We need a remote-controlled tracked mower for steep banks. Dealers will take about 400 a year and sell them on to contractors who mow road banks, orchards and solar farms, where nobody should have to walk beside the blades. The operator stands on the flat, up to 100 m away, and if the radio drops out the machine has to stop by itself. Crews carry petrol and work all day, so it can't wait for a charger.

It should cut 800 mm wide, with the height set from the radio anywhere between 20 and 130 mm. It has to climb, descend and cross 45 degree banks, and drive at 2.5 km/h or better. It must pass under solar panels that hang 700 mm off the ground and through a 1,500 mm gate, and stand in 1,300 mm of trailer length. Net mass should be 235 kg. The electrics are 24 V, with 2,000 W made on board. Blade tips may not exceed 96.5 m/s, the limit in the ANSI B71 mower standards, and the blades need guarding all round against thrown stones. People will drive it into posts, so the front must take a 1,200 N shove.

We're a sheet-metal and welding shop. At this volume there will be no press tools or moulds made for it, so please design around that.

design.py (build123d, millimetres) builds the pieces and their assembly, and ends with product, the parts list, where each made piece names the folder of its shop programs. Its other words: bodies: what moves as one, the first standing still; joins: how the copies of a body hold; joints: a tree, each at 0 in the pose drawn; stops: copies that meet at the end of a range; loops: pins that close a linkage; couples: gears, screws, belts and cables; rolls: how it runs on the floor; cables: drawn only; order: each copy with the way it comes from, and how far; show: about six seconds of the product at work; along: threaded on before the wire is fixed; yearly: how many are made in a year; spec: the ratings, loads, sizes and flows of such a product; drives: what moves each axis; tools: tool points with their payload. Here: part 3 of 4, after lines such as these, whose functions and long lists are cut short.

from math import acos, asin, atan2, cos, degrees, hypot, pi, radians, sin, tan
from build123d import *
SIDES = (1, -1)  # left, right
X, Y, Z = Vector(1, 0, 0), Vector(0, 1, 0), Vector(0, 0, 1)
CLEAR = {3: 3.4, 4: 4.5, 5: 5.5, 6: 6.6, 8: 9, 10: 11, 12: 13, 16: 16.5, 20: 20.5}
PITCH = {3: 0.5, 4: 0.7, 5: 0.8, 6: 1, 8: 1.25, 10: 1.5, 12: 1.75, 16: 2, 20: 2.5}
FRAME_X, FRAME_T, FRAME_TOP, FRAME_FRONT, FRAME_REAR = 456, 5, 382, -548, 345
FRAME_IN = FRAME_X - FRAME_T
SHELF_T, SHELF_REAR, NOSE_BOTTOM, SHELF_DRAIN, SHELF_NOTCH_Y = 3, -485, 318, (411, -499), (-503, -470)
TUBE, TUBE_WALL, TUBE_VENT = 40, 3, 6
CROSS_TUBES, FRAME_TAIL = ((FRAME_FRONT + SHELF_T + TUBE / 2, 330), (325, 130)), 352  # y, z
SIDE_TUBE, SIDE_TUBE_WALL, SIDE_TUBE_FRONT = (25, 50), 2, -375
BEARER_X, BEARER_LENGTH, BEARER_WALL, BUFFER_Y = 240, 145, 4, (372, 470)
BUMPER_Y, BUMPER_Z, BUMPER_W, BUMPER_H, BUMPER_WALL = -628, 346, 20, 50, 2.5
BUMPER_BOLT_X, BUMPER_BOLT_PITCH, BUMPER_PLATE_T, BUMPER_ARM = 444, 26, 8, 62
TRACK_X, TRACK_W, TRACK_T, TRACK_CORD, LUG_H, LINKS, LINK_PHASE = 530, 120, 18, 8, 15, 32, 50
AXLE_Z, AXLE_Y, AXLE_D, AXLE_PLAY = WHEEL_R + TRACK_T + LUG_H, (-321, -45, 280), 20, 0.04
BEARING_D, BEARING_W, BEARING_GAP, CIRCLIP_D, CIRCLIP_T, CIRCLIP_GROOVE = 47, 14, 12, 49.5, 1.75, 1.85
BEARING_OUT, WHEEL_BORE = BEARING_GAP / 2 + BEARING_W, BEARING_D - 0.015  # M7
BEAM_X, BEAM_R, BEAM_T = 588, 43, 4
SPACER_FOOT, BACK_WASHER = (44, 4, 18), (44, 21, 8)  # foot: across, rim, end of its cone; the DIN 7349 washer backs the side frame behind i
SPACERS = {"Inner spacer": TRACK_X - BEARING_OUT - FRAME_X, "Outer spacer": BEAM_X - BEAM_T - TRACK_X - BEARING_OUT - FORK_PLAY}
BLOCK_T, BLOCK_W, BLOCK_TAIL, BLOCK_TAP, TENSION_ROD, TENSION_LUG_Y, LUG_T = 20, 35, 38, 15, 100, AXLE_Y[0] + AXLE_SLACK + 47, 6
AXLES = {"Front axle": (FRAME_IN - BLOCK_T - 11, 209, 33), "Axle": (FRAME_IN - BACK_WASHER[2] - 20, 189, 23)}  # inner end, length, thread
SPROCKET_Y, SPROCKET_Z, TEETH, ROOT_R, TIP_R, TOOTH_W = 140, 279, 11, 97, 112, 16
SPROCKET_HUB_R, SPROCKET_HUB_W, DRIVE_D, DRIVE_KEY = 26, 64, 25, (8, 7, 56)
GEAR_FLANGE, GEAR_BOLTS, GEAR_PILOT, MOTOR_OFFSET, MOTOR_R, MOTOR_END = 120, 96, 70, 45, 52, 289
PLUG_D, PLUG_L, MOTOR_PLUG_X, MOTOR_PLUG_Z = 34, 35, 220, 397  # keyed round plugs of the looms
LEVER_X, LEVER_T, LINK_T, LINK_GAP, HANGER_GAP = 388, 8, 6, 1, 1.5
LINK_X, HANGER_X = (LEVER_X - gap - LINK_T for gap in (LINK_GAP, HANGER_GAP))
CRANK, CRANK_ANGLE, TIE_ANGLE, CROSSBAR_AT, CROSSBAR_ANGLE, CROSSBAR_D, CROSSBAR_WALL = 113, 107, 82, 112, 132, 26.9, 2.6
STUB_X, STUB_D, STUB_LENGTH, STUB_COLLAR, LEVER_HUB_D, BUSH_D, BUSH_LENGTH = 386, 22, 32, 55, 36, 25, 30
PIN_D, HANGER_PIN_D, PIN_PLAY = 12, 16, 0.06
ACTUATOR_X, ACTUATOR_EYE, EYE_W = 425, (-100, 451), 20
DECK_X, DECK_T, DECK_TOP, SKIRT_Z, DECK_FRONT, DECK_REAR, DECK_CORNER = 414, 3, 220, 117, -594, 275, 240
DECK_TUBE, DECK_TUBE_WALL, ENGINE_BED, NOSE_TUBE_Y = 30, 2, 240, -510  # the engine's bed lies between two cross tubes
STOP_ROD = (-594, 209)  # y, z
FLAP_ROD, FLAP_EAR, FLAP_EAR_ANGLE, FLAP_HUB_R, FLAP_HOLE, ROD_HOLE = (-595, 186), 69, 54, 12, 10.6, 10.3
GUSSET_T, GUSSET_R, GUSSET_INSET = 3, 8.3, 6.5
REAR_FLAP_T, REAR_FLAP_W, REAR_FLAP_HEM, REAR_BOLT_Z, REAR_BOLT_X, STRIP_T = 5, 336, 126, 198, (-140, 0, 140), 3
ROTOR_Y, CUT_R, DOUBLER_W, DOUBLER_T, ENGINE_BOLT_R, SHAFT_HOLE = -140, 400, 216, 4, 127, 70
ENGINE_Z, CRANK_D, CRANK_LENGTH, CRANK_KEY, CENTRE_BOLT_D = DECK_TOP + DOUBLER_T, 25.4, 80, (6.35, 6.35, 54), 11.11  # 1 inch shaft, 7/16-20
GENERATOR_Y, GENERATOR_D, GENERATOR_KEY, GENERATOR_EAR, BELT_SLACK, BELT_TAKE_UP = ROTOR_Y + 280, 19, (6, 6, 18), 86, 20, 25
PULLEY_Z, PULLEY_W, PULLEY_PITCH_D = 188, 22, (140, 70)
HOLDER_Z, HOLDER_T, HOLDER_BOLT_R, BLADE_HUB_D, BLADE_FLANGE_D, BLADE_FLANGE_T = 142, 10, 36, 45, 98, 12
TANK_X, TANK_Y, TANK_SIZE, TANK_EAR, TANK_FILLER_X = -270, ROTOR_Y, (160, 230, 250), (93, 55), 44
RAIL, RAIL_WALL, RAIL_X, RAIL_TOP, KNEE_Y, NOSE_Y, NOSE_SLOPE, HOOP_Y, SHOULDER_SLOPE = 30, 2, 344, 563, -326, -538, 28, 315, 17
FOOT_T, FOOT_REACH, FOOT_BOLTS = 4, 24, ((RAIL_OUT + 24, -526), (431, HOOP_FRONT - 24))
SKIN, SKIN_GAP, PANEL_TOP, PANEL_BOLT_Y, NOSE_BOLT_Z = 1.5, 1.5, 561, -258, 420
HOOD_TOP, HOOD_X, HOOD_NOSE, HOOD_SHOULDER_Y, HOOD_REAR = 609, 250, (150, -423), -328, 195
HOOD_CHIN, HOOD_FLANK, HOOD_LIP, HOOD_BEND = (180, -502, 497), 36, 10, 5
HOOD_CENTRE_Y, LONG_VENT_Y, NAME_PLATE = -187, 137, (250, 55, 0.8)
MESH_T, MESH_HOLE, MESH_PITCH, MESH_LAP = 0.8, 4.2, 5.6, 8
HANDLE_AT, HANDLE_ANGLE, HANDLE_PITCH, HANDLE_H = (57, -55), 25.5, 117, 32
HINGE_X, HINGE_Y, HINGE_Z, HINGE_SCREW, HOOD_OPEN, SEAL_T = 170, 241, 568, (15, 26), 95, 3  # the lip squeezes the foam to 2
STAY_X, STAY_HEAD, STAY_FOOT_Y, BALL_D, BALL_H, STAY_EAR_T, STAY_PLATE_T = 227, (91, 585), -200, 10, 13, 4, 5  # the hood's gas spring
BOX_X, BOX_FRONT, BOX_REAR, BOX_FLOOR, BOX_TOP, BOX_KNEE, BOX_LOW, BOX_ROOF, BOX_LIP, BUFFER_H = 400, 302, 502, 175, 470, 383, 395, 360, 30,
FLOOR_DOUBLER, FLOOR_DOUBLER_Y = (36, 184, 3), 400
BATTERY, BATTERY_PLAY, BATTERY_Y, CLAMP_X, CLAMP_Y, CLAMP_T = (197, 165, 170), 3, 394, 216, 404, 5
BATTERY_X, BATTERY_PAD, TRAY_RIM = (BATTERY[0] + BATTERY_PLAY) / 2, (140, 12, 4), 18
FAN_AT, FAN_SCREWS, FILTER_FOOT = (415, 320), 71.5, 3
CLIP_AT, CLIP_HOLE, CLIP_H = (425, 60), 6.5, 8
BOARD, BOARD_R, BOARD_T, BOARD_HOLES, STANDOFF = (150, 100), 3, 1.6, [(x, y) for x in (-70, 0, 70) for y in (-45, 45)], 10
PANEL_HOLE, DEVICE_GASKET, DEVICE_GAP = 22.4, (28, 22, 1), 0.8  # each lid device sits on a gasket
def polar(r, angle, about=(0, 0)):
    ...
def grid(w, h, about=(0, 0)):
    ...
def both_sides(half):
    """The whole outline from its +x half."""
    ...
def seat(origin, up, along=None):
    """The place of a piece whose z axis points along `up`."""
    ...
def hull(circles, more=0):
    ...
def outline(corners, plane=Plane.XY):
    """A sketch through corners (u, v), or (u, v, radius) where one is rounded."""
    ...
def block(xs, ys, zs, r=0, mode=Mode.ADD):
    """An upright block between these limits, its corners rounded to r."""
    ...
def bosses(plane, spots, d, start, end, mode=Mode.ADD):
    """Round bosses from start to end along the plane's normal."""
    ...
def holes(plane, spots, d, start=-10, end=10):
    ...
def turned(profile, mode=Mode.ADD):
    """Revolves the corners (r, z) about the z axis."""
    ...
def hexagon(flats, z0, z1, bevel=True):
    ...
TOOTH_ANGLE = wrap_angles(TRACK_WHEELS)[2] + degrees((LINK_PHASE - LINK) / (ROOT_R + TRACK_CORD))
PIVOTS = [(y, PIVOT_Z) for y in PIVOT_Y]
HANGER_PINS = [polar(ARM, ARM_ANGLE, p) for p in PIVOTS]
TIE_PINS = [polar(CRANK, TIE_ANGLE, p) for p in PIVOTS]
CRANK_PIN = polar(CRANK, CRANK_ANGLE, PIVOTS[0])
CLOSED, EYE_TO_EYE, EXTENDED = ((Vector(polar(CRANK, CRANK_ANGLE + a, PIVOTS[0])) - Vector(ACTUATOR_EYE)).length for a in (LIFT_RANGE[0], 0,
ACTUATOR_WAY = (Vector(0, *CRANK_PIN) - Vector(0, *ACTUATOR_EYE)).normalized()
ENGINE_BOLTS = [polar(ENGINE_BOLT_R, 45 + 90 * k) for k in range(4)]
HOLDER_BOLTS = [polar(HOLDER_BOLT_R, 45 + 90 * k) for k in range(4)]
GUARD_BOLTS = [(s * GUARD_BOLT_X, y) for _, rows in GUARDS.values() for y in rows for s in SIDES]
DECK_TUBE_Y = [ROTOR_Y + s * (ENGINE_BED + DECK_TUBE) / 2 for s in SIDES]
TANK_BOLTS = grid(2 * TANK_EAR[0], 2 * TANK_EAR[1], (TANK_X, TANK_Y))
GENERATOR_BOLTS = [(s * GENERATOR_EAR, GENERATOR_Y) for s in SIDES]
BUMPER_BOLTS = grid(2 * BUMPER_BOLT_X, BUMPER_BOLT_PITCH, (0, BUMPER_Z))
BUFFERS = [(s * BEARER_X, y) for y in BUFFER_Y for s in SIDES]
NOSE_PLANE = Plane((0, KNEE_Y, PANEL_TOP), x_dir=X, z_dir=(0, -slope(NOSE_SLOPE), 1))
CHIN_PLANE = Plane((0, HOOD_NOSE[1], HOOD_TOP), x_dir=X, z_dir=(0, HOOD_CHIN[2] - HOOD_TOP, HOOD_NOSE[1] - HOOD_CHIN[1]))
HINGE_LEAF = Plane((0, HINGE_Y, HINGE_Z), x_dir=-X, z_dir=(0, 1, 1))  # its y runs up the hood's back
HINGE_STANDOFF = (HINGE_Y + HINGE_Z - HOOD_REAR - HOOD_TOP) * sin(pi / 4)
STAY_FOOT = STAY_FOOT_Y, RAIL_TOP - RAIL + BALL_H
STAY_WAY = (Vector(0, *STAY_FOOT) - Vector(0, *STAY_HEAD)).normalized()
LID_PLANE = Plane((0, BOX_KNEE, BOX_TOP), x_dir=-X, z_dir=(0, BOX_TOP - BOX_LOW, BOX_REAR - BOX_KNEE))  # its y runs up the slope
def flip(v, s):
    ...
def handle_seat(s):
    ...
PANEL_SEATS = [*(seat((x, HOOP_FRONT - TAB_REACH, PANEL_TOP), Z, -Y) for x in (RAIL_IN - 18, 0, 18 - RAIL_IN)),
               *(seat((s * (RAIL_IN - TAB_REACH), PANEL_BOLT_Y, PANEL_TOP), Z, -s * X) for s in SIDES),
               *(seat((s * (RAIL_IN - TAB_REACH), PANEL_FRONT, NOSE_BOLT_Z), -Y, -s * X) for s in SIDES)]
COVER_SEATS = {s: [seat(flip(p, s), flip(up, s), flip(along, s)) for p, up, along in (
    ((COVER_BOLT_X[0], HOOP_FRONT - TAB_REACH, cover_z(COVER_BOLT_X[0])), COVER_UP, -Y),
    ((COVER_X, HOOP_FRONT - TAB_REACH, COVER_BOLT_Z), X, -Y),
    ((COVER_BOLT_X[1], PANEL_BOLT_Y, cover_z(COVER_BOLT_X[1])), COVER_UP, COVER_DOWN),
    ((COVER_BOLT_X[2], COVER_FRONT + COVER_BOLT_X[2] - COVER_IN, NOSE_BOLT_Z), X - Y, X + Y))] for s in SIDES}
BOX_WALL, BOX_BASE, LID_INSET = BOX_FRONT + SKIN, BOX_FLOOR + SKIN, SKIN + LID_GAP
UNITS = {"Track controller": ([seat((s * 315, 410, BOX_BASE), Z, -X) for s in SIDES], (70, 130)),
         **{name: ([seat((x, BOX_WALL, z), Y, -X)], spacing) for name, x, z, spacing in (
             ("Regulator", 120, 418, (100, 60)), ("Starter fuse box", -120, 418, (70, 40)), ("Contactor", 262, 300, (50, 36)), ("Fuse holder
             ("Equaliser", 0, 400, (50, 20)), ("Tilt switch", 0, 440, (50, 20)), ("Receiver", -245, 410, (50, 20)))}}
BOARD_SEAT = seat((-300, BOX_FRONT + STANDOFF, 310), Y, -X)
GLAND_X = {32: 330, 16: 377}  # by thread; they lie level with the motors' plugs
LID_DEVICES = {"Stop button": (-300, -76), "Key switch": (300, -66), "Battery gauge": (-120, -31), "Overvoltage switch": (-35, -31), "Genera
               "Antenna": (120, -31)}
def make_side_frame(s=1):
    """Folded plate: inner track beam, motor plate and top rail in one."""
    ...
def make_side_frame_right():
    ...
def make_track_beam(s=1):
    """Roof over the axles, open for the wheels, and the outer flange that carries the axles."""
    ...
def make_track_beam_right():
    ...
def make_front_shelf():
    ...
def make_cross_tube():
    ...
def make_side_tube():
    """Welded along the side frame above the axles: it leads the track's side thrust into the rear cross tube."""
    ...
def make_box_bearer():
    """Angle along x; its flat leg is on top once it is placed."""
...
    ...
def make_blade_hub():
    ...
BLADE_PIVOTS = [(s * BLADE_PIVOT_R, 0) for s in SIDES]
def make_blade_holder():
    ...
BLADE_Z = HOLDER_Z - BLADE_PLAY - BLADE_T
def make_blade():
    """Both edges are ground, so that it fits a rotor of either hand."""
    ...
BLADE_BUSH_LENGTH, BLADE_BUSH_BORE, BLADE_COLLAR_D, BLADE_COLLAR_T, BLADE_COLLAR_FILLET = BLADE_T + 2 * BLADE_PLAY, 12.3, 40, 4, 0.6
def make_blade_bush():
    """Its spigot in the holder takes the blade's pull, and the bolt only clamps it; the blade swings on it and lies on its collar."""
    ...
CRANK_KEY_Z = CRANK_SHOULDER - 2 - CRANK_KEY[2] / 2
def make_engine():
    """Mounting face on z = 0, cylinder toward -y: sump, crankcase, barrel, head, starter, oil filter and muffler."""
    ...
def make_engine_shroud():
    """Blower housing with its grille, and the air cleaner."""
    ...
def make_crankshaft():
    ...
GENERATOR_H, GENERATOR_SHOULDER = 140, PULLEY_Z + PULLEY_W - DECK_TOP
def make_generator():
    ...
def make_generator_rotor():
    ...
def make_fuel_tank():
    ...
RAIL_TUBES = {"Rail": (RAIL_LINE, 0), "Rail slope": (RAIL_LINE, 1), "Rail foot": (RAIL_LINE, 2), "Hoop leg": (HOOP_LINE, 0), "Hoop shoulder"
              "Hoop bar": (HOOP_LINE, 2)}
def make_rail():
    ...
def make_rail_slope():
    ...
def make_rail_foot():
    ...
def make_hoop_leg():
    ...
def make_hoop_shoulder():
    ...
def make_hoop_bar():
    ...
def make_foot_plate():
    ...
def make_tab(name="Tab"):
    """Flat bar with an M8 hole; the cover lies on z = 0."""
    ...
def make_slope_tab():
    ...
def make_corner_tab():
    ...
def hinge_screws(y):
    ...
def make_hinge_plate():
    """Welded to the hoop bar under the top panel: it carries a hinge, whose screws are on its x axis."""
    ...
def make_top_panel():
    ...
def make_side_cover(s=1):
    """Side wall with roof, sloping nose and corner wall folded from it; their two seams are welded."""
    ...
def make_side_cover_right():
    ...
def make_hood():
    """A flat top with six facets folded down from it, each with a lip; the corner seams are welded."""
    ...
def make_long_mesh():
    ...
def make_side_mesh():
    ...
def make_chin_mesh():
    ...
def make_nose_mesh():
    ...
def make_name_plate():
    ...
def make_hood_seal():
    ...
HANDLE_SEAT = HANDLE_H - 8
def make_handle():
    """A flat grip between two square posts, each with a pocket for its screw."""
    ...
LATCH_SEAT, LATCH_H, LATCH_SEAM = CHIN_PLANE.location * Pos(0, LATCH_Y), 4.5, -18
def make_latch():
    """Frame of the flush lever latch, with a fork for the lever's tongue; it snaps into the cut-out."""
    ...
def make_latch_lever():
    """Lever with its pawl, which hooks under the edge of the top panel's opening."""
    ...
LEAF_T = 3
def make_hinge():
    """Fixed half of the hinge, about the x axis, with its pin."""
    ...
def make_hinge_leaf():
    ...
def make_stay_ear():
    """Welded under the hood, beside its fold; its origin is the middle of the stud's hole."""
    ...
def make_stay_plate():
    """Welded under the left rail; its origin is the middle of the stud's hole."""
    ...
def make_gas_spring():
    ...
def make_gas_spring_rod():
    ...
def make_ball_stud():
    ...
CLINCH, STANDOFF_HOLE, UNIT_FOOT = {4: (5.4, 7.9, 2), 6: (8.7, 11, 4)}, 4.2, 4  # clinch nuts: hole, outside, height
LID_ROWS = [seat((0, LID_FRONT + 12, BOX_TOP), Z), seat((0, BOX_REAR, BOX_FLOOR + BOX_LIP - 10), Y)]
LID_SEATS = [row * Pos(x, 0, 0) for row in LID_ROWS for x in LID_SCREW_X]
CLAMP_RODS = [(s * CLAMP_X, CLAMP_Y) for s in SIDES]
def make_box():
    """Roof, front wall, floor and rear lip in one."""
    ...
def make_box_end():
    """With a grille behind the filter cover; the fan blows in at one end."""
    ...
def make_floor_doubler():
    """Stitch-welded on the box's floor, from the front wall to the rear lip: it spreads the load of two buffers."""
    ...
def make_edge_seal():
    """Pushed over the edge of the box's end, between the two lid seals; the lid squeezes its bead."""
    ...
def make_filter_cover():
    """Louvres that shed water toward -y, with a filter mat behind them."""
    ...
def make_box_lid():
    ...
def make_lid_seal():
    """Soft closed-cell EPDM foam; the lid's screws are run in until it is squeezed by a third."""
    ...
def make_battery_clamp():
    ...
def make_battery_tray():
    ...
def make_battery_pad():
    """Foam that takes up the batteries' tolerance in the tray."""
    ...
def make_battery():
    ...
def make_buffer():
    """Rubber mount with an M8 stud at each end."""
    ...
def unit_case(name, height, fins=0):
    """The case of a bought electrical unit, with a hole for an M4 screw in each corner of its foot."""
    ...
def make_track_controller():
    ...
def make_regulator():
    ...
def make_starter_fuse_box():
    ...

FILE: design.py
def make_contactor():
    with BuildPart() as part:
        unit_case("Contactor", 12)
        bosses(Plane.XY, [(0, 0)], 46, 12, 48)
        bosses(Plane.XY, [(s * 12, 0) for s in SIDES], 14, 48, 58)
        block((-6, 6), (10, 20), (48, 54), 1)
    return part.part


def make_fuse_holder():
    with BuildPart() as part:
        unit_case("Fuse holder", 16)
        bosses(Plane.XY, [(s * 28, 0) for s in SIDES], 12, 16, 28)
        block((-18, 18), (-10, 10), (16, 26), 2)  # cover, with the terminals of the blade fuse and the shunt
    return part.part


def make_receiver():
    with BuildPart() as part:
        unit_case("Receiver", 16)
        block((-24, -10), (-5, 5), (16, 22), 1)
        bosses(Plane.XY, [(20, 0)], 8, 16, 24)
    return part.part


def make_small_unit(name):
    """A potted case with one plug."""
    with BuildPart() as part:
        unit_case(name, 20)
        block((-12, 12), (-5, 5), (20, 26), 1)
    return part.part


def make_equaliser():
    return make_small_unit("Equaliser")


def make_tilt_switch():
    return make_small_unit("Tilt switch")


def make_cable_clip():
    """Its barbed foot snaps into the side frame; the lead runs along y."""
    r = CLIP_HOLE / 2
    with BuildPart() as part:
        turned([(0, -FRAME_T - 4), (r - 1, -FRAME_T - 4), (r + 0.4, -FRAME_T), (r - 0.2, -FRAME_T), (r - 0.2, 0), (7, 0), (7, 2), (0, 2)])
        block((-0.7, 0.7), (-r - 1, r + 1), (-FRAME_T - 4, 0), mode=Mode.SUBTRACT)
        extrude(Plane.XZ * hull([(0, 4, 3), (0, CLIP_H, 5.5)]), 4, both=True)
        holes(Plane.XZ, [(0, CLIP_H)], 6.4)
    return part.part


def make_fan():
    with BuildPart() as part:
        block((-40, 40), (-40, 40), (0, 25), 4)
        holes(Plane.XY, [(0, 0)], 76, 0, 25)
        bosses(Plane.XY, [(0, 0)], 32, 2, 25)
        with BuildSketch(Plane.XY.offset(22)):
            with PolarLocations(27, 4, start_angle=45):
                Rectangle(26, 4)
        extrude(amount=3)
        holes(Plane.XY, grid(FAN_SCREWS, FAN_SCREWS), CLEAR[4], 0, 25)
    return part.part


def make_control_board():
    with BuildPart() as part:
        with BuildSketch():
            RectangleRounded(*BOARD, BOARD_R)
        extrude(amount=BOARD_T)
        holes(Plane.XY, BOARD_HOLES, 3.2)
    return part.part


DEVICE_DEPTH = 36


def make_panel_device(head):
    """A 22 mm panel device with this head (r, z) and its contact block behind."""
    with BuildPart() as part:
        turned([(0, -DEVICE_DEPTH), (9.5, -DEVICE_DEPTH), (9.5, -16), (11, -16), (11, 0), *head])
    return part.part


def make_stop_button():
    return make_panel_device([(15, 0), (15, 8), (10, 8), (10, 18), (20, 18), (20, 27, 5), (0, 30)])


def make_key_switch():
    with BuildPart() as part:
        add(make_panel_device([(14.5, 0), (14.5, 8), (0, 8)]))
        extrude(outline([(-4, 8), (4, 8), (11, 15, 3), (11, 26, 5), (-11, 26, 5), (-11, 15, 3)], Plane.XZ), 1.5, both=True)
    return part.part


def make_battery_gauge():
    with BuildPart() as part:
        add(make_panel_device([(13, 0), (13, 4), (0, 4)]))
        block((-32, 32), (-17, 17), (0, 9), 3)
        block((-24, 24), (-8, 11), (8, 9), 1, Mode.SUBTRACT)
    return part.part


def make_overvoltage_switch():
    return make_panel_device([(14.5, 0), (14.5, 6), (10, 6), (10, 10, 1), (0, 10)])


def make_generator_lamp():
    return make_panel_device([(14.5, 0), (14.5, 11, 5), (0, 12)])


def make_antenna():
    return make_panel_device([(23, 0), (22, 14, 7), (0, 15)])


GLAND_BORE, GLAND_THREAD = {32: 18.5, 16: 6.5}, 10


def make_gland(d):
    with BuildPart() as part:
        hexagon(d + 4, 0, 5)
        turned([(0, -GLAND_THREAD), (d / 2, -GLAND_THREAD), (d / 2, 0), (d / 2 + 2, 5), (d / 2 + 2, 22, 5), (0, 22)])
        holes(Plane.XY, [(0, 0)], GLAND_BORE[d], -GLAND_THREAD, 22)
    return part.part


# ---------------------------------------------------------------- standard parts
HEX = {4: (7, 2.8, 3.2, 5), 5: (8, 3.5, 4.7, 6.2), 6: (10, 4, 5.2, 7), 8: (13, 5.3, 6.8, 9.2), 10: (16, 6.4, 8.4, 11.4), 12: (18, 7.5, 10.8, 14.4),
       16: (24, 10, 14.8, 19.6), 20: (30, 12.5, 18, 24), CENTRE_BOLT_D: (15.9,)}  # flats, head, nut, lock nut
THIN_NUT, HEAVY_WASHER = {16: 8, 20: 10}, (23, 8.4, 4)
WASHERS = {8: (16, 8.4, 1.6), 10: (20, 10.5, 2), 16: (30, 17, 3), 20: (37, 21, 3)}


def shank(d, length):
    turned([(0, 0), (0, -length), (d / 2 - 0.5, -length), (d / 2, 0.5 - length), (d / 2, 0)])


def make_bolt(d, length):
    with BuildPart() as part:
        hexagon(HEX[d][0], 0, HEX[d][1])
        shank(d, length)
    return part.part


def make_flange_bolt(d, length):
    with BuildPart() as part:
        turned([(0, 0), (1.1 * d, 0), (1.1 * d, 1.2), (0.8 * d, 2.6), (0, 2.6)])
        hexagon(HEX[d][0], 1.5, d)
        shank(d, length)
    return part.part


def make_screw(d, length, head, height, socket):
    """A round head with its recess."""
    with BuildPart() as part:
        turned([(0, 0), (head / 2, 0), (head / 2, height, 0.6 if height == d else 0.65 * height), (0, height)])
        with BuildSketch(Plane.XY.offset(height)):
            RegularPolygon(socket / 2, 6, major_radius=False)
        extrude(amount=-height / 2, mode=Mode.SUBTRACT)
        shank(d, length)
    return part.part


def make_nut(d, flats=None, height=None):
    with BuildPart() as part:
        hexagon(flats or HEX[d][0], 0, height or HEX[d][2])
        holes(Plane.XY, [(0, 0)], d, 0, 30)
    return part.part


def make_lock_nut(d):
    flats, _, height, top = HEX[d]
    with BuildPart() as part:
        add(make_nut(d))
        turned([(d / 2, height), (0.47 * flats, height), (0.4 * flats, top), (d / 2, top)])
    return part.part


def make_flange_nut(d):
    """All-metal lock nut."""
    with BuildPart() as part:
        turned([(0, 0), (1.08 * d, 0), (1.08 * d, 1.8), (0.8 * d, 3.2), (0, 3.2)])
        hexagon(HEX[d][0], 2, d)
        holes(Plane.XY, [(0, 0)], d, 0, d)
    return part.part


def make_coach_bolt(d, length):
    """Cup head with a square neck, which a slot keeps from turning."""
    with BuildPart() as part:
        turned([(0, 0), (1.2 * d, 0), (1.2 * d, 1), (0.6 * d, 0.5 * d, d), (0, 0.5 * d)])
        block((-d / 2 - 0.2, d / 2 + 0.2), (-d / 2 - 0.2, d / 2 + 0.2), (-0.4 * d, 0))
        shank(d, length)
    return part.part


def make_washer(d):
    return make_ring(*WASHERS[d])


def make_rod(d, length):
    with BuildPart() as part:
        shank(d, length)
    return part.part


def make_key(key):
    """Round-ended parallel key: its length along z, its height along x."""
    with BuildPart() as part:
        with BuildSketch(Plane.YZ):
            SlotOverall(key[2], key[0], rotation=90)
        extrude(amount=key[1] / 2, both=True)
    return part.part


def make_e_clip(pin):
    groove, outside, t = E_CLIPS[pin]
    with BuildPart() as part:
        add(make_ring(outside, groove, t))
        block((0, outside), (-0.41 * groove, 0.41 * groove), (0, t), mode=Mode.SUBTRACT)
    return part.part


def make_circlip():
    with BuildPart() as part:
        add(make_ring(CIRCLIP_D, CIRCLIP_D - 8.8, CIRCLIP_T))
        block((0, CIRCLIP_D), (-5, 5), (0, CIRCLIP_T), mode=Mode.SUBTRACT)
    return part.part


def make_clinch_nut(d):
    hole, outside, height = CLINCH[d]
    with BuildPart() as part:
        turned([(d / 2, -0.9), (hole / 2, -0.9), (hole / 2, 0), (outside / 2, 0), (outside / 2, height), (d / 2, height)])
    return part.part


# ---------------------------------------------------------------- where the copies go
def across(s, x, yz, along=Y):
    """On side s at this distance from the middle, z pointing outward."""
    return seat((s * x, *yz), s * X, along)


def upright(s, x, t, yz):
    """For plates drawn in the YZ plane, t thick, with their inner face at x."""
    return Pos(x if s > 0 else -x - t, *yz)


def up_at(spots, z):
    return [Pos(x, y, z) for x, y in spots]


def down_at(spots, z):
    return [seat((x, y, z), -Z) for x, y in spots]


def on(places, spots=((0, 0),), z=0, under=False):
    """At these spots of each place; `under` turns the piece over."""
    return [p * Pos(x, y, z) * Rot(180 * under, 0, 0) for p in places for x, y in spots]


def tube_seat(name, normal):
    line, k = RAIL_TUBES[name]
    return seat(line[k], normal, line[k + 1] - line[k])


WHEEL_SEATS = [across(s, TRACK_X, (y, AXLE_Z)) for s in SIDES for y in AXLE_Y]
FRONT_AXLE, FIXED_AXLES = (AXLE_Y[0], AXLE_Z), [(y, AXLE_Z) for y in AXLE_Y[1:]]
TENSION_LINES = [(s, x) for s in SIDES for x in (FRAME_IN - BLOCK_T / 2, BEAM_X + BLOCK_T / 2)]
GEARMOTOR_SEATS = [across(1, FRAME_IN, (SPROCKET_Y, SPROCKET_Z), Y), across(-1, FRAME_IN, (SPROCKET_Y, SPROCKET_Z), Z)]
OUTPUT_SEATS = [across(s, FRAME_IN, (SPROCKET_Y, SPROCKET_Z), (0, *polar(1, TOOTH_ANGLE))) for s in SIDES]
ACTUATOR_SEATS = [seat((s * ACTUATOR_X, *ACTUATOR_EYE), ACTUATOR_WAY.cross(X), ACTUATOR_WAY) for s in SIDES]

ENGINE_SEAT, GENERATOR_SEAT, HOLDER_SEAT = Pos(0, ROTOR_Y, ENGINE_Z), Pos(0, GENERATOR_Y, DECK_TOP), Pos(0, ROTOR_Y, HOLDER_Z)
HALF_TURN = Pos(0, HOOP_Y) * Rot(0, 0, 180) * Pos(0, -HOOP_Y)
CROWN, UNDER_CHIN, UNDER_NOSE = Pos(0, HOOD_CENTRE_Y, HOOD_TOP - SKIN - MESH_T), CHIN_PLANE.location * Pos(0, 0, -SKIN - MESH_T), NOSE_PLANE.location * Pos(0, 0,
        -SKIN - MESH_T)
TURNED_OVER = Pos(0, 0, MESH_T) * Rot(0, 180, 0)
HINGE_SEATS = [Pos(s * HINGE_X, HINGE_Y, HINGE_Z) for s in SIDES]
STUD_SEATS = [seat((STAY_X + BALL_H, *STAY_HEAD), -X), seat((STAY_X, STAY_FOOT_Y, RAIL_TOP - RAIL), Z)]
HANDLE_SEATS, HANDLE_FEET = [handle_seat(s) for s in SIDES], [(k * HANDLE_PITCH / 2, 0) for k in SIDES]
FEET = [seat((s * x, y, FRAME_TOP), Z, flip(way, s)) for s in SIDES for (x, y), way in zip(FOOT_BOLTS, (X, -Y))]
FOOT_SHEETS = (SHELF_T, FRAME_T) * 2
REAR_FLAP_SEAT, REAR_BOLTS = seat((0, DECK_REAR, REAR_BOLT_Z), Y, -X), [(x, 0) for x in REAR_BOLT_X]
FAN_SEAT, BATTERY_TOP = seat((BOX_X - SKIN, *FAN_AT), -X), BOX_BASE + SKIN + BATTERY[2]
TRAY_END, PAD_Z = BATTERY_X + BATTERY[0] / 2 + BATTERY_PLAY, BOX_BASE + TRAY_RIM - BATTERY_PAD[1] / 2
FILTER_SEATS, FAN_HOLES = [across(s, BOX_X, FAN_AT, s * Y) for s in SIDES], grid(FAN_SCREWS, FAN_SCREWS)
GLAND_SEATS = {d: [seat((s * x, BOX_FRONT, MOTOR_PLUG_Z), -Y) for s in SIDES] for d, x in GLAND_X.items()}
PIN_SEATS = {"Hanger pin": [across(s, HANGER_X, p) for s in SIDES for p in HANGER_PINS], "Link pin": [across(s, LINK_X, p) for s in SIDES for p in TIE_PINS],
             "Actuator pin": on([across(s, ACTUATOR_X + EYE_W / 2 + 0.5 + LINK_T, ACTUATOR_EYE) for s in SIDES], under=True),
             "Crank pin": on([across(s, ACTUATOR_X + EYE_W / 2 + 0.5, CRANK_PIN) for s in SIDES], under=True)}

AT = {
    "Side frame left": [Pos()], "Side frame right": [Pos()], "Track beam left": [Pos()], "Track beam right": [Pos()], "Front shelf": [Pos()],
    "Cross tube": [Pos(-FRAME_IN, y, z) for y, z in CROSS_TUBES],
    "Side tube": [seat((s * (FRAME_IN - SIDE_TUBE[0] / 2), SIDE_TUBE_FRONT, CROSS_TUBES[1][1] + (TUBE + SIDE_TUBE[1]) / 2), Z, Y) for s in SIDES],
    "Box bearer": [seat((s * BEARER_X - BEARER_HOLES[0][1], BEARER_Y, BOX_FLOOR - BUFFER_H), -Z, Y) for s in SIDES],
    "Bumper arm": [seat((s * (FRAME_X - SIDE_TUBE[0] / 2), FRAME_FRONT, BUMPER_Z), Z, -Y) for s in SIDES],
    "Bumper plate": [seat((s * BUMPER_BOLT_X, FRAME_FRONT - BUMPER_ARM, BUMPER_Z), -Y) for s in SIDES],
    "Tension lug": [seat((s * x, TENSION_LUG_Y, AXLE_Z), Y, s * X * (1 if x > FRAME_X else -1)) for s, x in TENSION_LINES],
    "Actuator lug": [upright(s, x, LINK_T, ACTUATOR_EYE) for s in SIDES for x in (ACTUATOR_X - EYE_W / 2 - 0.5 - LINK_T, ACTUATOR_X + EYE_W / 2 + 0.5)],
    "Bumper": [Pos(0, BUMPER_Y, BUMPER_Z)],
    "Bumper plug": [Pos(0, BUMPER_Y, BUMPER_Z) * seat(flip(BUMPER_TIP, s), flip(BUMPER_WAY, s), Z.cross(flip(BUMPER_WAY, s))) for s in SIDES],
    "Bumper sleeve": [seat((x, BUMPER_Y + BUMPER_W / 2 - BUMPER_WALL, z), -Y) for x, z in BUMPER_BOLTS],
    "Bumper bolt": [seat((x, BUMPER_Y - BUMPER_W / 2, z), -Y) for x, z in BUMPER_BOLTS],

    "Track": [Pos(s * TRACK_X) for s in SIDES],
    "Wheel": WHEEL_SEATS,
    "Bearing outer ring": [p * Pos(0, 0, z) for p in WHEEL_SEATS for z in (-BEARING_OUT, BEARING_GAP / 2)],
    "Circlip": [p * Pos(0, 0, z) for p in WHEEL_SEATS for z in (-BEARING_GAP / 2, BEARING_GAP / 2 - CIRCLIP_T)],
    "Wheel seal": [p * Rot(turn, 0, 0) * Pos(0, 0, BEARING_OUT) for p in WHEEL_SEATS for turn in (180, 0)],
    "Inner spacer": on(WHEEL_SEATS, z=FRAME_X - TRACK_X), "Bearing spacer": WHEEL_SEATS,
    "Outer spacer": on(WHEEL_SEATS, z=BEARING_OUT + SPACERS["Outer spacer"], under=True),
    "Front axle": [across(s, AXLES["Front axle"][0], FRONT_AXLE) for s in SIDES],
    "Axle": [across(s, AXLES["Axle"][0], p) for s in SIDES for p in FIXED_AXLES],
    "Axle washer": [across(s, BEAM_X, p) for s in SIDES for p in FIXED_AXLES],
    "Axle nut": [across(s, BEAM_X + t, (y, AXLE_Z)) for s in SIDES for y, t in zip(AXLE_Y, (BLOCK_T, 3, 3))],
    "Back washer": on([across(s, FRAME_IN, p) for s in SIDES for p in FIXED_AXLES], under=True),
    "Inner axle nut": on([across(s, FRAME_IN - BACK_WASHER[2], p) for s in SIDES for p in FIXED_AXLES], under=True),
    "Axle lock nut": on([across(s, FRAME_IN - BLOCK_T, FRONT_AXLE) for s in SIDES], under=True),
    "Tension block": [across(s, BEAM_X, FRONT_AXLE) for s in SIDES], "Inner tension block": [across(s, FRAME_IN - BLOCK_T, FRONT_AXLE) for s in SIDES],
    "Tension rod": [seat((s * x, AXLE_Y[0] + BLOCK_TAIL - BLOCK_TAP + TENSION_ROD, AXLE_Z), Y) for s, x in TENSION_LINES],
    "Tension nut": [seat((s * x, TENSION_LUG_Y + y, AXLE_Z), way, Z) for s, x in TENSION_LINES for y, way in ((0, -Y), (LUG_T, Y))],
    "Gearmotor": GEARMOTOR_SEATS, "Gearmotor output": OUTPUT_SEATS,
    "Motor plug": [seat((s * MOTOR_PLUG_X, SPROCKET_Y + MOTOR_OFFSET, SPROCKET_Z + MOTOR_OFFSET), Z, s * X) for s in SIDES],
    "Gearmotor bolt": on(GEARMOTOR_SEATS, grid(GEAR_BOLTS, GEAR_BOLTS), FRAME_T),
    "Sprocket": on(OUTPUT_SEATS, z=TRACK_X - FRAME_IN),
    "Sprocket key": on(OUTPUT_SEATS, [(DRIVE_D / 2, 0)], TRACK_X - FRAME_IN - 1),
    "End washer": [*on(OUTPUT_SEATS, z=SHOULDER + SPROCKET_HUB_W), HOLDER_SEAT * Rot(180, 0, 0)],
    "Sprocket bolt": on(OUTPUT_SEATS, z=SHOULDER + SPROCKET_HUB_W + END_WASHER[1]),

    "Front lever": [upright(s, LEVER_X, LEVER_T, PIVOTS[0]) for s in SIDES], "Rear lever": [upright(s, LEVER_X, LEVER_T, PIVOTS[1]) for s in SIDES],
    "Crossbar": [across(1, -CROSSBAR_LENGTH / 2, polar(CROSSBAR_AT, CROSSBAR_ANGLE, PIVOTS[0]))],
    "Lever hub": [across(s, STUB_X + 1, p) for p in PIVOTS for s in SIDES],
    "Lever bush": [across(s, STUB_X + 1, p) for p in PIVOTS for s in SIDES],
    "Pivot stub": [across(s, STUB_X, p) for p in PIVOTS for s in SIDES],
    "Pivot nut": [across(s, FRAME_X + k * THIN_NUT[16], p) for k in (0, 1) for p in PIVOTS for s in SIDES],  # locked against each other
    "Pivot washer": on([across(s, STUB_X, p) for p in PIVOTS for s in SIDES], under=True),
    "Pivot bolt": on([across(s, STUB_X - WASHERS[16][2], p) for p in PIVOTS for s in SIDES], under=True),
    "Tie rod": [upright(s, LINK_X, LINK_T, TIE_PINS[0]) for s in SIDES],
    **PIN_SEATS,
    "Hanger clip": on(PIN_SEATS["Hanger pin"], z=HANGER_GRIP + 0.02),
    "Pin clip": [p * Rot(0, 0, -90 * s) for name, grip, sides in (("Link pin", LINK_GRIP, (1, 1, -1, -1)), ("Actuator pin", LUG_GRIP, (-1, 1)),
            ("Crank pin", CRANK_GRIP, (-1, 1)))
                 for p, s in zip(on(PIN_SEATS[name], z=grip + 0.02), sides)],
    "Crank boss": [across(s, LEVER_X + LEVER_T, CRANK_PIN) for s in SIDES],
    "Actuator": ACTUATOR_SEATS, "Actuator rod": on(ACTUATOR_SEATS, [(EYE_TO_EYE - CLOSED, 0)]),

    "Deck": [Pos()], "Doubler": [Pos(0, ROTOR_Y, DECK_TOP)],
    "Hanger": [upright(s, HANGER_X, LINK_T, HANGER_PINS[0]) for s in SIDES],
    "Deck tube": [Pos(-HANGER_X, y, DECK_TOP + DECK_TUBE / 2) for y in DECK_TUBE_Y],
    "Nose tube": [Pos(-DECK_TUBES["Nose tube"] / 2, NOSE_TUBE_Y, DECK_TOP - DECK_T - DECK_TUBE / 2)],
    "Stop rod": [across(1, -FLAP_RODS["Stop rod"] / 2, STOP_ROD)], "Flap rod": [across(1, -FLAP_RODS["Flap rod"] / 2, FLAP_ROD)],
    "Rod gusset": [Pos(x - GUSSET_T / 2, *FLAP_ROD) for x in GUSSET_X], "Flap": [Pos(x, *FLAP_ROD) for x in FLAP_X],
    "Flap screw": [across(s, DECK_X, FLAP_ROD) for s in SIDES], "Stop screw": [across(s, DECK_X, STOP_ROD) for s in SIDES],
    "Rear flap": [REAR_FLAP_SEAT], "Clamp strip": on([REAR_FLAP_SEAT], z=REAR_FLAP_T),
    "Strip bolt": on([REAR_FLAP_SEAT], REAR_BOLTS, REAR_FLAP_T + STRIP_T), "Strip nut": on([REAR_FLAP_SEAT], REAR_BOLTS, -DECK_T, True),
    "Engine": [ENGINE_SEAT], "Engine shroud": [ENGINE_SEAT], "Crankshaft": [ENGINE_SEAT],
    "Engine bolt": on([ENGINE_SEAT], ENGINE_BOLTS, -DOUBLER_T - DECK_T, True),
    "Crank key": on([ENGINE_SEAT], [(CRANK_D / 2, 0)], CRANK_KEY_Z),
    "Engine pulley": [Pos(0, ROTOR_Y, PULLEY_Z)], "Blade hub": on([HOLDER_SEAT], z=HOLDER_T), "Blade holder": [HOLDER_SEAT],
    "Holder bolt": on([HOLDER_SEAT], HOLDER_BOLTS, under=True), "Centre bolt": on([HOLDER_SEAT], z=-END_WASHER[1], under=True),
    "Blade": [Pos(x, ROTOR_Y, BLADE_Z) * Rot(0, 0, -90 * s) for s, (x, _) in zip(SIDES, BLADE_PIVOTS)],
    "Blade bush": on([HOLDER_SEAT], BLADE_PIVOTS, 0, True),
    "Blade bolt": on([HOLDER_SEAT], BLADE_PIVOTS, -BLADE_BUSH_LENGTH - BLADE_COLLAR_T, True), "Blade nut": on([HOLDER_SEAT], BLADE_PIVOTS, HOLDER_T),
    "Generator": [GENERATOR_SEAT], "Generator rotor": [GENERATOR_SEAT], "Generator pulley": [Pos(0, GENERATOR_Y, PULLEY_Z)],
    "Generator key": on([GENERATOR_SEAT], [(GENERATOR_D / 2, 0)], GENERATOR_SHOULDER - PULLEY_W / 2 + 0.5),
    "Pulley washer": down_at([(0, GENERATOR_Y)], PULLEY_Z), "Pulley bolt": down_at([(0, GENERATOR_Y)], PULLEY_Z - HEAVY_WASHER[2]),
    "Generator bolt": down_at(GENERATOR_BOLTS, DECK_TOP - DECK_T), "Generator washer": up_at(GENERATOR_BOLTS, DECK_TOP + 12),
    "Generator nut": up_at(GENERATOR_BOLTS, DECK_TOP + 12 + WASHERS[10][2]),
    "Belt": [Pos(0, 0, PULLEY_Z + PULLEY_W / 2)], "Belt guard": [Pos()], "Pulley guard": [Pos()],
    "Guard bolt": down_at(GUARD_BOLTS, DECK_TOP - DECK_T - SKIN), "Guard nut": up_at(GUARD_BOLTS, DECK_TOP),
    "Fuel tank": [Pos(TANK_X, TANK_Y, DECK_TOP)], "Tank bolt": up_at(TANK_BOLTS, DECK_TOP + 10), "Tank nut": down_at(TANK_BOLTS, DECK_TOP - DECK_T),

    **{name: [Pos(s * RAIL_X) * tube_seat(name, X) for s in SIDES] for name in ("Rail", "Rail slope", "Rail foot")},
    **{name: [turn * tube_seat(name, -Y) for turn in (Pos(), HALF_TURN)] for name in ("Hoop leg", "Hoop shoulder")},
    "Hoop bar": [tube_seat("Hoop bar", -Y)],
    "Foot plate": FEET, "Foot bolt": on(FEET, z=FOOT_T), "Foot nut": [on([p], z=-t, under=True)[0] for p, t in zip(FEET, FOOT_SHEETS)],
    "Tab": on([*PANEL_SEATS, *(COVER_SEATS[s][k] for s in SIDES for k in (0, 1))], z=-SKIN),
    "Slope tab": on([COVER_SEATS[s][2] for s in SIDES], z=-SKIN), "Corner tab": on([COVER_SEATS[s][3] for s in SIDES], z=-SKIN),
    "Top panel": [Pos()], "Side cover left": [Pos()], "Side cover right": [Pos()], "Hood": [Pos()],
    "Cover bolt": [*COVER_SEATS[1], *COVER_SEATS[-1], *PANEL_SEATS],
    "Long mesh": on([CROWN], [(0, s * LONG_VENT_Y) for s in SIDES]), "Side mesh": [CROWN, CROWN * TURNED_OVER],
    "Chin mesh": [UNDER_CHIN, UNDER_CHIN * TURNED_OVER], "Nose mesh": [UNDER_NOSE, UNDER_NOSE * TURNED_OVER],
    "Name plate": [Pos(0, HOOD_CENTRE_Y, HOOD_TOP)], "Hood seal": [seat((s * (HOOD_X + HOOD_FLANK - 1), 0, PANEL_TOP), Z, Y) for s in SIDES],
    "Handle": HANDLE_SEATS, "Handle screw": on(HANDLE_SEATS, HANDLE_FEET, HANDLE_SEAT), "Handle nut": on(HANDLE_SEATS, HANDLE_FEET, -SKIN, True),
    "Latch": [LATCH_SEAT], "Latch lever": [LATCH_SEAT], "Hinge": HINGE_SEATS, "Hinge leaf": HINGE_SEATS,
    "Hinge screw": up_at(hinge_screws(HINGE_Y + HINGE_SCREW[1]), PANEL_TOP + LEAF_T) + on([HINGE_LEAF.location], hinge_screws(HINGE_SCREW[1]),
            LEAF_T - HINGE_STANDOFF),
    "Hinge nut": on([HINGE_LEAF.location], hinge_screws(HINGE_SCREW[1]), -HINGE_STANDOFF - SKIN, True),
    "Hinge plate": up_at(both_sides([(HINGE_X, HINGE_Y + HINGE_SCREW[1])]), PANEL_TOP - SKIN),
    "Stay ear": [Pos(STAY_X + BALL_H, *STAY_HEAD)], "Stay plate": [STUD_SEATS[1] * Pos(0, 0, -STAY_PLATE_T)], "Ball stud": STUD_SEATS,
    "Stud nut": [on([p], z=-t, under=True)[0] for p, t in zip(STUD_SEATS, (STAY_EAR_T, STAY_PLATE_T))],
    "Gas spring": [seat((STAY_X, *STAY_HEAD), -X, STAY_WAY)], "Gas spring rod": [seat((STAY_X, *STAY_FOOT), STAY_WAY.cross(X), -STAY_WAY)],

    "Box": [Pos()], "Box lid": [Pos()], "Box end": [upright(s, BOX_X - SKIN, SKIN, (0, 0)) for s in SIDES],
    "Clinch nut": on(LID_SEATS, z=-LID_INSET - SKIN, under=True), "Lid screw": LID_SEATS, "Lid seal": on(LID_ROWS, z=-LID_INSET),
    "Edge seal": [upright(s, BOX_X - SKIN, SKIN, (0, 0)) for s in SIDES],
    "Floor doubler": up_at(both_sides([(BEARER_X, FLOOR_DOUBLER_Y)]), BOX_BASE), "Buffer": up_at(BUFFERS, BOX_FLOOR - BUFFER_H),
    "Buffer nut": down_at(BUFFERS, BOX_FLOOR - BUFFER_H - BEARER_WALL) + up_at(BUFFERS, BOX_BASE + FLOOR_DOUBLER[2]),
    "Battery tray": [Pos(0, BATTERY_Y, BOX_BASE)], "Battery": [Pos(s * BATTERY_X, BATTERY_Y, BOX_BASE + SKIN) for s in SIDES],
    "Battery pad": [*(seat((s * BATTERY_X, BATTERY_Y + k * (BATTERY[1] / 2 + BATTERY_PLAY), PAD_Z), -k * Y) for s in SIDES for k in SIDES),
                    *(seat((s * TRAY_END, BATTERY_Y, PAD_Z), -s * X) for s in SIDES),
                    seat((BATTERY_PAD[2] / 2, BATTERY_Y, BOX_BASE + SKIN + BATTERY_PAD[1] / 2), -X)],
    "Battery clamp": [Pos(0, CLAMP_Y, BATTERY_TOP)],
    "Clamp rod": up_at(CLAMP_RODS, BATTERY_TOP + CLAMP_T + 12), "Clamp nut": down_at(CLAMP_RODS, BOX_FLOOR) + up_at(CLAMP_RODS, BATTERY_TOP + CLAMP_T),
    **{name: seats for name, (seats, _) in UNITS.items()},
    "Unit screw": [p for seats, spacing in UNITS.values() for p in on(seats, grid(*spacing), UNIT_FOOT)],
    "Unit nut": [p for seats, spacing in UNITS.values() for p in on(seats, grid(*spacing), -SKIN, True)],
    "Control board": [BOARD_SEAT], "Standoff": on([BOARD_SEAT], BOARD_HOLES, -STANDOFF), "Board screw": on([BOARD_SEAT], BOARD_HOLES, BOARD_T),
    "Fan": [FAN_SEAT], "Filter cover": FILTER_SEATS, "Fan screw": on(FILTER_SEATS[:1], FAN_HOLES, FILTER_FOOT),
    "Filter screw": on(FILTER_SEATS[1:], FAN_HOLES, FILTER_FOOT), "Fan nut": on([FAN_SEAT], FAN_HOLES, 25) + on(FILTER_SEATS[1:], FAN_HOLES, -SKIN, True),
    "Cable clip": up_at(both_sides([CLIP_AT]), FRAME_TOP),
    "Large gland": GLAND_SEATS[32], "Large gland nut": on(GLAND_SEATS[32], z=-SKIN, under=True),
    "Small gland": GLAND_SEATS[16], "Small gland nut": on(GLAND_SEATS[16], z=-SKIN, under=True),
    **{name: on([LID_PLANE.location], [spot], DEVICE_GAP) for name, spot in LID_DEVICES.items()},
    "Device gasket": on([LID_PLANE.location], LID_DEVICES.values()),
    "Device nut": on([LID_PLANE.location], LID_DEVICES.values(), -SKIN, True),
}
AT["Bearing inner ring"] = AT["Bearing outer ring"]


def copies(name, piece):
    return [place * piece for place in AT[name]]


if __name__ == "__main__":
    assembly = Compound(children=[
        *copies("Side frame left", make_side_frame()),  # Side frame left
        *copies("Side frame right", make_side_frame_right()),  # Side frame right
        *copies("Track beam left", make_track_beam()),  # Track beam left
        *copies("Track beam right", make_track_beam_right()),  # Track beam right
        *copies("Front shelf", make_front_shelf()),  # Front shelf
        *copies("Cross tube", make_cross_tube()),  # Cross tube
        *copies("Side tube", make_side_tube()),  # Side tube
        *copies("Box bearer", make_box_bearer()),  # Box bearer
        *copies("Tension lug", make_tension_lug()),  # Tension lug
        *copies("Actuator lug", make_actuator_lug()),  # Actuator lug
        *copies("Bumper arm", make_bumper_arm()),  # Bumper arm
        *copies("Bumper plate", make_bumper_plate()),  # Bumper plate
        *copies("Bumper", make_bumper()),  # Bumper
        *copies("Bumper sleeve", make_bumper_sleeve()),  # Bumper sleeve
        *copies("Bumper plug", make_bumper_plug()),  # Bumper plug
        *copies("Bumper bolt", make_flange_bolt(8, 30)),  # Bumper bolt
        *copies("Track", make_track()),  # Track
        *copies("Wheel", make_wheel()),  # Wheel
        *copies("Bearing outer ring", make_ring(BEARING_D, 28.6, BEARING_W)),  # Bearing outer ring
        *copies("Bearing inner ring", make_ring(28.6, AXLE_D, BEARING_W)),  # Bearing inner ring
        *copies("Circlip", make_circlip()),  # Circlip
        *copies("Wheel seal", make_wheel_seal()),  # Wheel seal
        *copies("Inner spacer", make_inner_spacer()),  # Inner spacer
        *copies("Bearing spacer", make_bearing_spacer()),  # Bearing spacer
        *copies("Outer spacer", make_outer_spacer()),  # Outer spacer
        *copies("Front axle", make_front_axle()),  # Front axle
        *copies("Axle", make_axle()),  # Axle
        *copies("Axle washer", make_washer(20)),  # Axle washer
        *copies("Axle nut", make_nut(20)),  # Axle nut
        *copies("Back washer", make_ring(*BACK_WASHER)),  # Back washer
        *copies("Inner axle nut", make_nut(20)),  # Inner axle nut
        *copies("Axle lock nut", make_nut(20, height=THIN_NUT[20])),  # Axle lock nut
        *copies("Tension block", make_tension_block()),  # Tension block
        *copies("Inner tension block", make_inner_tension_block()),  # Inner tension block
        *copies("Tension rod", make_rod(10, TENSION_ROD)),  # Tension rod
        *copies("Tension nut", make_nut(10)),  # Tension nut
        *copies("Gearmotor", make_gearmotor()),  # Gearmotor
        *copies("Gearmotor output", make_gearmotor_output()),  # Gearmotor output
        *copies("Motor plug", make_motor_plug()),  # Motor plug
        *copies("Gearmotor bolt", make_flange_bolt(10, 20)),  # Gearmotor bolt
        *copies("Sprocket", make_sprocket()),  # Sprocket
        *copies("Sprocket key", make_key(DRIVE_KEY)),  # Sprocket key
        *copies("End washer", make_end_washer()),  # End washer
        *copies("Sprocket bolt", make_flange_bolt(10, 25)),  # Sprocket bolt
        *copies("Front lever", make_front_lever()),  # Front lever
        *copies("Rear lever", make_rear_lever()),  # Rear lever
        *copies("Crossbar", make_crossbar()),  # Crossbar
        *copies("Lever hub", make_lever_hub()),  # Lever hub
        *copies("Lever bush", make_ring(BUSH_D + 0.06, STUB_D, BUSH_LENGTH)),  # Lever bush
        *copies("Pivot stub", make_pivot_stub()),  # Pivot stub
        *copies("Pivot bolt", make_bolt(16, 90)),  # Pivot bolt
        *copies("Pivot washer", make_washer(16)),  # Pivot washer
        *copies("Pivot nut", make_nut(16, height=THIN_NUT[16])),  # Pivot nut
        *copies("Tie rod", make_tie_rod()),  # Tie rod
        *copies("Hanger pin", make_hanger_pin()),  # Hanger pin
        *copies("Link pin", make_link_pin()),  # Link pin
        *copies("Actuator pin", make_actuator_pin()),  # Actuator pin
        *copies("Crank pin", make_crank_pin()),  # Crank pin
        *copies("Crank boss", make_crank_boss()),  # Crank boss
        *copies("Hanger clip", make_e_clip(HANGER_PIN_D)),  # Hanger clip
        *copies("Pin clip", make_e_clip(PIN_D)),  # Pin clip
        *copies("Actuator", make_actuator()),  # Actuator
        *copies("Actuator rod", make_actuator_rod()),  # Actuator rod
        *copies("Deck", make_deck()),  # Deck
        *copies("Doubler", make_doubler()),  # Doubler
        *copies("Hanger", make_hanger()),  # Hanger
        *copies("Deck tube", make_deck_tube()),  # Deck tube
        *copies("Nose tube", make_nose_tube()),  # Nose tube
        *copies("Stop rod", make_stop_rod()),  # Stop rod
        *copies("Rod gusset", make_rod_gusset()),  # Rod gusset
        *copies("Flap rod", make_flap_rod()),  # Flap rod
        *copies("Flap", make_flap()),  # Flap
        *copies("Flap screw", make_screw(6, 12, 13.6, 3.3, 4)),  # Flap screw
        *copies("Stop screw", make_screw(6, 12, 10.5, 3.3, 4)),  # Stop screw
        *copies("Rear flap", make_rear_flap()),  # Rear flap
        *copies("Clamp strip", make_clamp_strip()),  # Clamp strip
        *copies("Strip bolt", make_flange_bolt(6, 20)),  # Strip bolt
        *copies("Strip nut", make_lock_nut(6)),  # Strip nut
        *copies("Engine", make_engine()),  # Engine

        *copies("Engine shroud", make_engine_shroud()),  # Engine shroud
        *copies("Crankshaft", make_crankshaft()),  # Crankshaft
        *copies("Engine bolt", make_flange_bolt(10, 30)),  # Engine bolt
        *copies("Crank key", make_key(CRANK_KEY)),  # Crank key
        *copies("Engine pulley", make_engine_pulley()),  # Engine pulley
        *copies("Blade hub", make_blade_hub()),  # Blade hub
        *copies("Blade holder", make_blade_holder()),  # Blade holder
        *copies("Holder bolt", make_flange_bolt(10, 20)),  # Holder bolt
        *copies("Centre bolt", make_flange_bolt(CENTRE_BOLT_D, 38)),  # Centre bolt
        *copies("Blade", make_blade()),  # Blade
        *copies("Blade bush", make_blade_bush()),  # Blade bush
        *copies("Blade bolt", make_bolt(12, 35)),  # Blade bolt
        *copies("Blade nut", make_flange_nut(12)),  # Blade nut
        *copies("Generator", make_generator()),  # Generator
        *copies("Generator rotor", make_generator_rotor()),  # Generator rotor
        *copies("Generator pulley", make_generator_pulley()),  # Generator pulley
        *copies("Generator key", make_key(GENERATOR_KEY)),  # Generator key
        *copies("Pulley washer", make_ring(*HEAVY_WASHER)),  # Pulley washer
        *copies("Pulley bolt", make_bolt(8, 20)),  # Pulley bolt
        *copies("Generator bolt", make_coach_bolt(10, 35)),  # Generator bolt
        *copies("Generator washer", make_washer(10)),  # Generator washer
        *copies("Generator nut", make_lock_nut(10)),  # Generator nut
        *copies("Belt", make_belt()),  # Belt
        *copies("Belt guard", make_belt_guard()),  # Belt guard
        *copies("Pulley guard", make_pulley_guard()),  # Pulley guard
        *copies("Guard bolt", make_flange_bolt(6, 12)),  # Guard bolt
        *copies("Guard nut", make_clinch_nut(6)),  # Guard nut
        *copies("Fuel tank", make_fuel_tank()),  # Fuel tank
        *copies("Tank bolt", make_flange_bolt(8, 25)),  # Tank bolt
        *copies("Tank nut", make_lock_nut(8)),  # Tank nut
        *copies("Rail", make_rail()),  # Rail
        *copies("Rail slope", make_rail_slope()),  # Rail slope
        *copies("Rail foot", make_rail_foot()),  # Rail foot
        *copies("Hoop leg", make_hoop_leg()),  # Hoop leg
        *copies("Hoop shoulder", make_hoop_shoulder()),  # Hoop shoulder
        *copies("Hoop bar", make_hoop_bar()),  # Hoop bar
        *copies("Foot plate", make_foot_plate()),  # Foot plate
        *copies("Tab", make_tab()),  # Tab
        *copies("Slope tab", make_slope_tab()),  # Slope tab
        *copies("Corner tab", make_corner_tab()),  # Corner tab
        *copies("Stay plate", make_stay_plate()),  # Stay plate
        *copies("Hinge plate", make_hinge_plate()),  # Hinge plate
        *copies("Foot bolt", make_flange_bolt(8, 20)),  # Foot bolt
        *copies("Foot nut", make_lock_nut(8)),  # Foot nut
        *copies("Top panel", make_top_panel()),  # Top panel
        *copies("Side cover left", make_side_cover()),  # Side cover left
        *copies("Side cover right", make_side_cover_right()),  # Side cover right
        *copies("Hood", make_hood()),  # Hood
        *copies("Cover bolt", make_flange_bolt(8, 12)),  # Cover bolt
        *copies("Long mesh", make_long_mesh()),  # Long mesh
        *copies("Side mesh", make_side_mesh()),  # Side mesh
        *copies("Chin mesh", make_chin_mesh()),  # Chin mesh
        *copies("Nose mesh", make_nose_mesh()),  # Nose mesh
        *copies("Name plate", make_name_plate()),  # Name plate
        *copies("Hood seal", make_hood_seal()),  # Hood seal
        *copies("Handle", make_handle()),  # Handle
        *copies("Handle screw", make_screw(6, 35, 10, 6, 5)),  # Handle screw
        *copies("Handle nut", make_lock_nut(6)),  # Handle nut
        *copies("Latch", make_latch()),  # Latch
        *copies("Latch lever", make_latch_lever()),  # Latch lever
        *copies("Hinge", make_hinge()),  # Hinge
        *copies("Hinge leaf", make_hinge_leaf()),  # Hinge leaf
        *copies("Hinge screw", make_screw(5, 12, 9.5, 2.75, 3)),  # Hinge screw
        *copies("Hinge nut", make_lock_nut(5)),  # Hinge nut
        *copies("Stay ear", make_stay_ear()),  # Stay ear
        *copies("Gas spring", make_gas_spring()),  # Gas spring
        *copies("Gas spring rod", make_gas_spring_rod()),  # Gas spring rod
        *copies("Ball stud", make_ball_stud()),  # Ball stud
        *copies("Stud nut", make_lock_nut(8)),  # Stud nut
        *copies("Box", make_box()),  # Box
        *copies("Box end", make_box_end()),  # Box end
        *copies("Box lid", make_box_lid()),  # Box lid
        *copies("Battery tray", make_battery_tray()),  # Battery tray
        *copies("Floor doubler", make_floor_doubler()),  # Floor doubler
        *copies("Lid seal", make_lid_seal()),  # Lid seal
        *copies("Edge seal", make_edge_seal()),  # Edge seal
        *copies("Clinch nut", make_clinch_nut(6)),  # Clinch nut
        *copies("Lid screw", make_screw(6, 12, 10.5, 3.3, 4)),  # Lid screw
        *copies("Buffer", make_buffer()),  # Buffer
        *copies("Buffer nut", make_lock_nut(8)),  # Buffer nut
        *copies("Battery", make_battery()),  # Battery
        *copies("Battery pad", make_battery_pad()),  # Battery pad
        *copies("Battery clamp", make_battery_clamp()),  # Battery clamp
        *copies("Clamp rod", make_rod(8, 200)),  # Clamp rod
        *copies("Clamp nut", make_lock_nut(8)),  # Clamp nut
        *copies("Track controller", make_track_controller()),  # Track controller
        *copies("Regulator", make_regulator()),  # Regulator
        *copies("Contactor", make_contactor()),  # Contactor
        *copies("Fuse holder", make_fuse_holder()),  # Fuse holder
        *copies("Starter fuse box", make_starter_fuse_box()),  # Starter fuse box
        *copies("Equaliser", make_equaliser()),  # Equaliser
        *copies("Tilt switch", make_tilt_switch()),  # Tilt switch
        *copies("Receiver", make_receiver()),  # Receiver
        *copies("Unit screw", make_screw(4, 8, 7.6, 2.2, 2.5)),  # Unit screw
        *copies("Unit nut", make_clinch_nut(4)),  # Unit nut
        *copies("Control board", make_control_board()),  # Control board
        *copies("Standoff", make_ring(STANDOFF_HOLE, 3, STANDOFF)),  # Standoff
        *copies("Board screw", make_screw(3, 6, 5.7, 1.65, 2)),  # Board screw
        *copies("Fan", make_fan()),  # Fan
        *copies("Filter cover", make_filter_cover()),  # Filter cover
        *copies("Fan screw", make_screw(4, 40, 7.6, 2.2, 2.5)),  # Fan screw
        *copies("Filter screw", make_screw(4, 12, 7.6, 2.2, 2.5)),  # Filter screw
        *copies("Fan nut", make_lock_nut(4)),  # Fan nut
        *copies("Cable clip", make_cable_clip()),  # Cable clip
        *copies("Large gland", make_gland(32)),  # Large gland
        *copies("Large gland nut", make_nut(32, 39, 6)),  # Large gland nut
        *copies("Small gland", make_gland(16)),  # Small gland
        *copies("Small gland nut", make_nut(16, 22, 5)),  # Small gland nut
        *copies("Stop button", make_stop_button()),  # Stop button
        *copies("Key switch", make_key_switch()),  # Key switch
        *copies("Battery gauge", make_battery_gauge()),  # Battery gauge
        *copies("Overvoltage switch", make_overvoltage_switch()),  # Overvoltage switch
        *copies("Generator lamp", make_generator_lamp()),  # Generator lamp
        *copies("Antenna", make_antenna()),  # Antenna
        *copies("Device gasket", make_ring(*DEVICE_GASKET)),  # Device gasket
        *copies("Device nut", make_nut(22, 27, 6)),  # Device nut
    ])


# ---------------------------------------------------------------- product
S235, S355, DC01, C45, IRON, DUCTILE = "mild steel S235", "structural steel S355", "steel DC01", "steel C45", "cast iron", "ductile iron"
ALUMINIUM, BOLT_STEEL = "aluminium A380", "bolt steel 23MnB4"
BLACK, GREEN, ZINC, YELLOW, STEEL, PLASTIC, RUBBER = "#17181a paint", "#93e012 paint", "zinc steel", "yellow zinc brass", "steel", "black plastic", "black rubber"
GEARMOTOR = "brushless motor 24 V 1000 W 3000 rpm, geared 40:1, with Hall sensors and spring brake"
ACTUATOR = "linear actuator 24 V 60 W 1500 N, 100 stroke, self-locking lead screw, limit switches"
ENGINE = "vertical-shaft petrol engine 452 cc, 14 hp at 3600 rpm, governed to 2200 without load; electric start, automatic choke, guarded muffler with spark arrester"
REGULATOR = "three-phase charge regulator 28 V 80 A, with sealed socket, battery current limit of 12 A and latching overvoltage cut-out"
GENERATOR, BEARING = "permanent-magnet generator 28 V 2000 W", "ball bearing 6204 2RS, 20 x 47 x 14"
LATCH, HINGE = "flush lever latch with push-button catch and adjustable grip, snap-in", "butt hinge 50 wide, four M5 holes"
GAS_SPRING = "gas spring 8/18, 150 N, 500 long, 210 stroke, damped at its end, with ball sockets and M8 ball studs"


def thread(d, spot, z0, z1, male=False, pitch=None):
    return {"male": male, "d": d, "pitch": pitch or PITCH[d], "from": [*spot, z0], "to": [*spot, z1]}


def tapped(d, spots, z0, z1):
    return [thread(d, spot, z0, z1) for spot in spots]


def axle_threads(name):
    _, length, end = AXLES[name]
    return [thread(AXLE_D, (0, 0), 0, end, True), thread(AXLE_D, (0, 0), length - end, length, True)]


def made(folder, material, finish, threads=None):
    return {"folder": folder, "material": material, "finish": finish, **({"threads": threads} if threads else {})}


def bought(what, finish, material=None, grams=None, threads=None):
    entry = {"bought": what, "finish": finish, "material": material, "grams": grams, "threads": threads}
    return {key: value for key, value in entry.items() if value}


def flange_bolt(d, length):
    return bought(f"hexagon flange bolt DIN 6921 M{d} x {length}, 8.8, serrated", ZINC, BOLT_STEEL, threads=[thread(d, (0, 0), 0, -length, True)])


def locked(what, d, length, finish):
    return bought(f"{what} M{d} x {length} with locking patch", finish, BOLT_STEEL, threads=[thread(d, (0, 0), 0, -length, True)])


PIECES = {
    "Side frame left": made("side_frame", S235, BLACK),
    "Side frame right": made("side_frame_right", S235, BLACK),
    "Track beam left": made("track_beam", S235, BLACK),
    "Track beam right": made("track_beam_right", S235, BLACK),
    "Front shelf": made("front_shelf", S235, BLACK),
    "Cross tube": made("cross_tube", S235, BLACK),
    "Side tube": made("side_tube", S235, BLACK),
    "Box bearer": made("box_bearer", S235, BLACK),
    "Tension lug": made("tension_lug", S235, BLACK),
    "Actuator lug": made("actuator_lug", S235, BLACK),
    "Bumper arm": made("bumper_arm", S235, BLACK),
    "Bumper plate": made("bumper_plate", S235, BLACK),
    "Bumper": made("bumper", S235, GREEN),
    "Bumper sleeve": made("bumper_sleeve", S235, ZINC),
    "Bumper plug": bought("ribbed tube plug 50 x 20", PLASTIC, "HDPE", 6),
    "Bumper bolt": flange_bolt(8, 30),
    "Track": bought("endless rubber track belt 120 x 60 x 32, steel cords", RUBBER, "rubber NR", 9000),
    "Wheel": made("wheel", IRON, BLACK),
    "Bearing outer ring": bought(BEARING, STEEL, "bearing steel 100Cr6", 75),
    "Bearing inner ring": bought(BEARING, STEEL, "bearing steel 100Cr6", 31),
    "Circlip": {**bought("circlip DIN 472 47 x 1.75", "blackened steel", "spring steel", 8), "flexible": True},
    "Wheel seal": bought("rotary shaft seal 27 x 47 x 7", RUBBER, "rubber NBR", 12),
    "Inner spacer": made("inner_spacer", S235, ZINC),
    "Bearing spacer": made("bearing_spacer", S235, ZINC),
    "Outer spacer": made("outer_spacer", S235, ZINC),
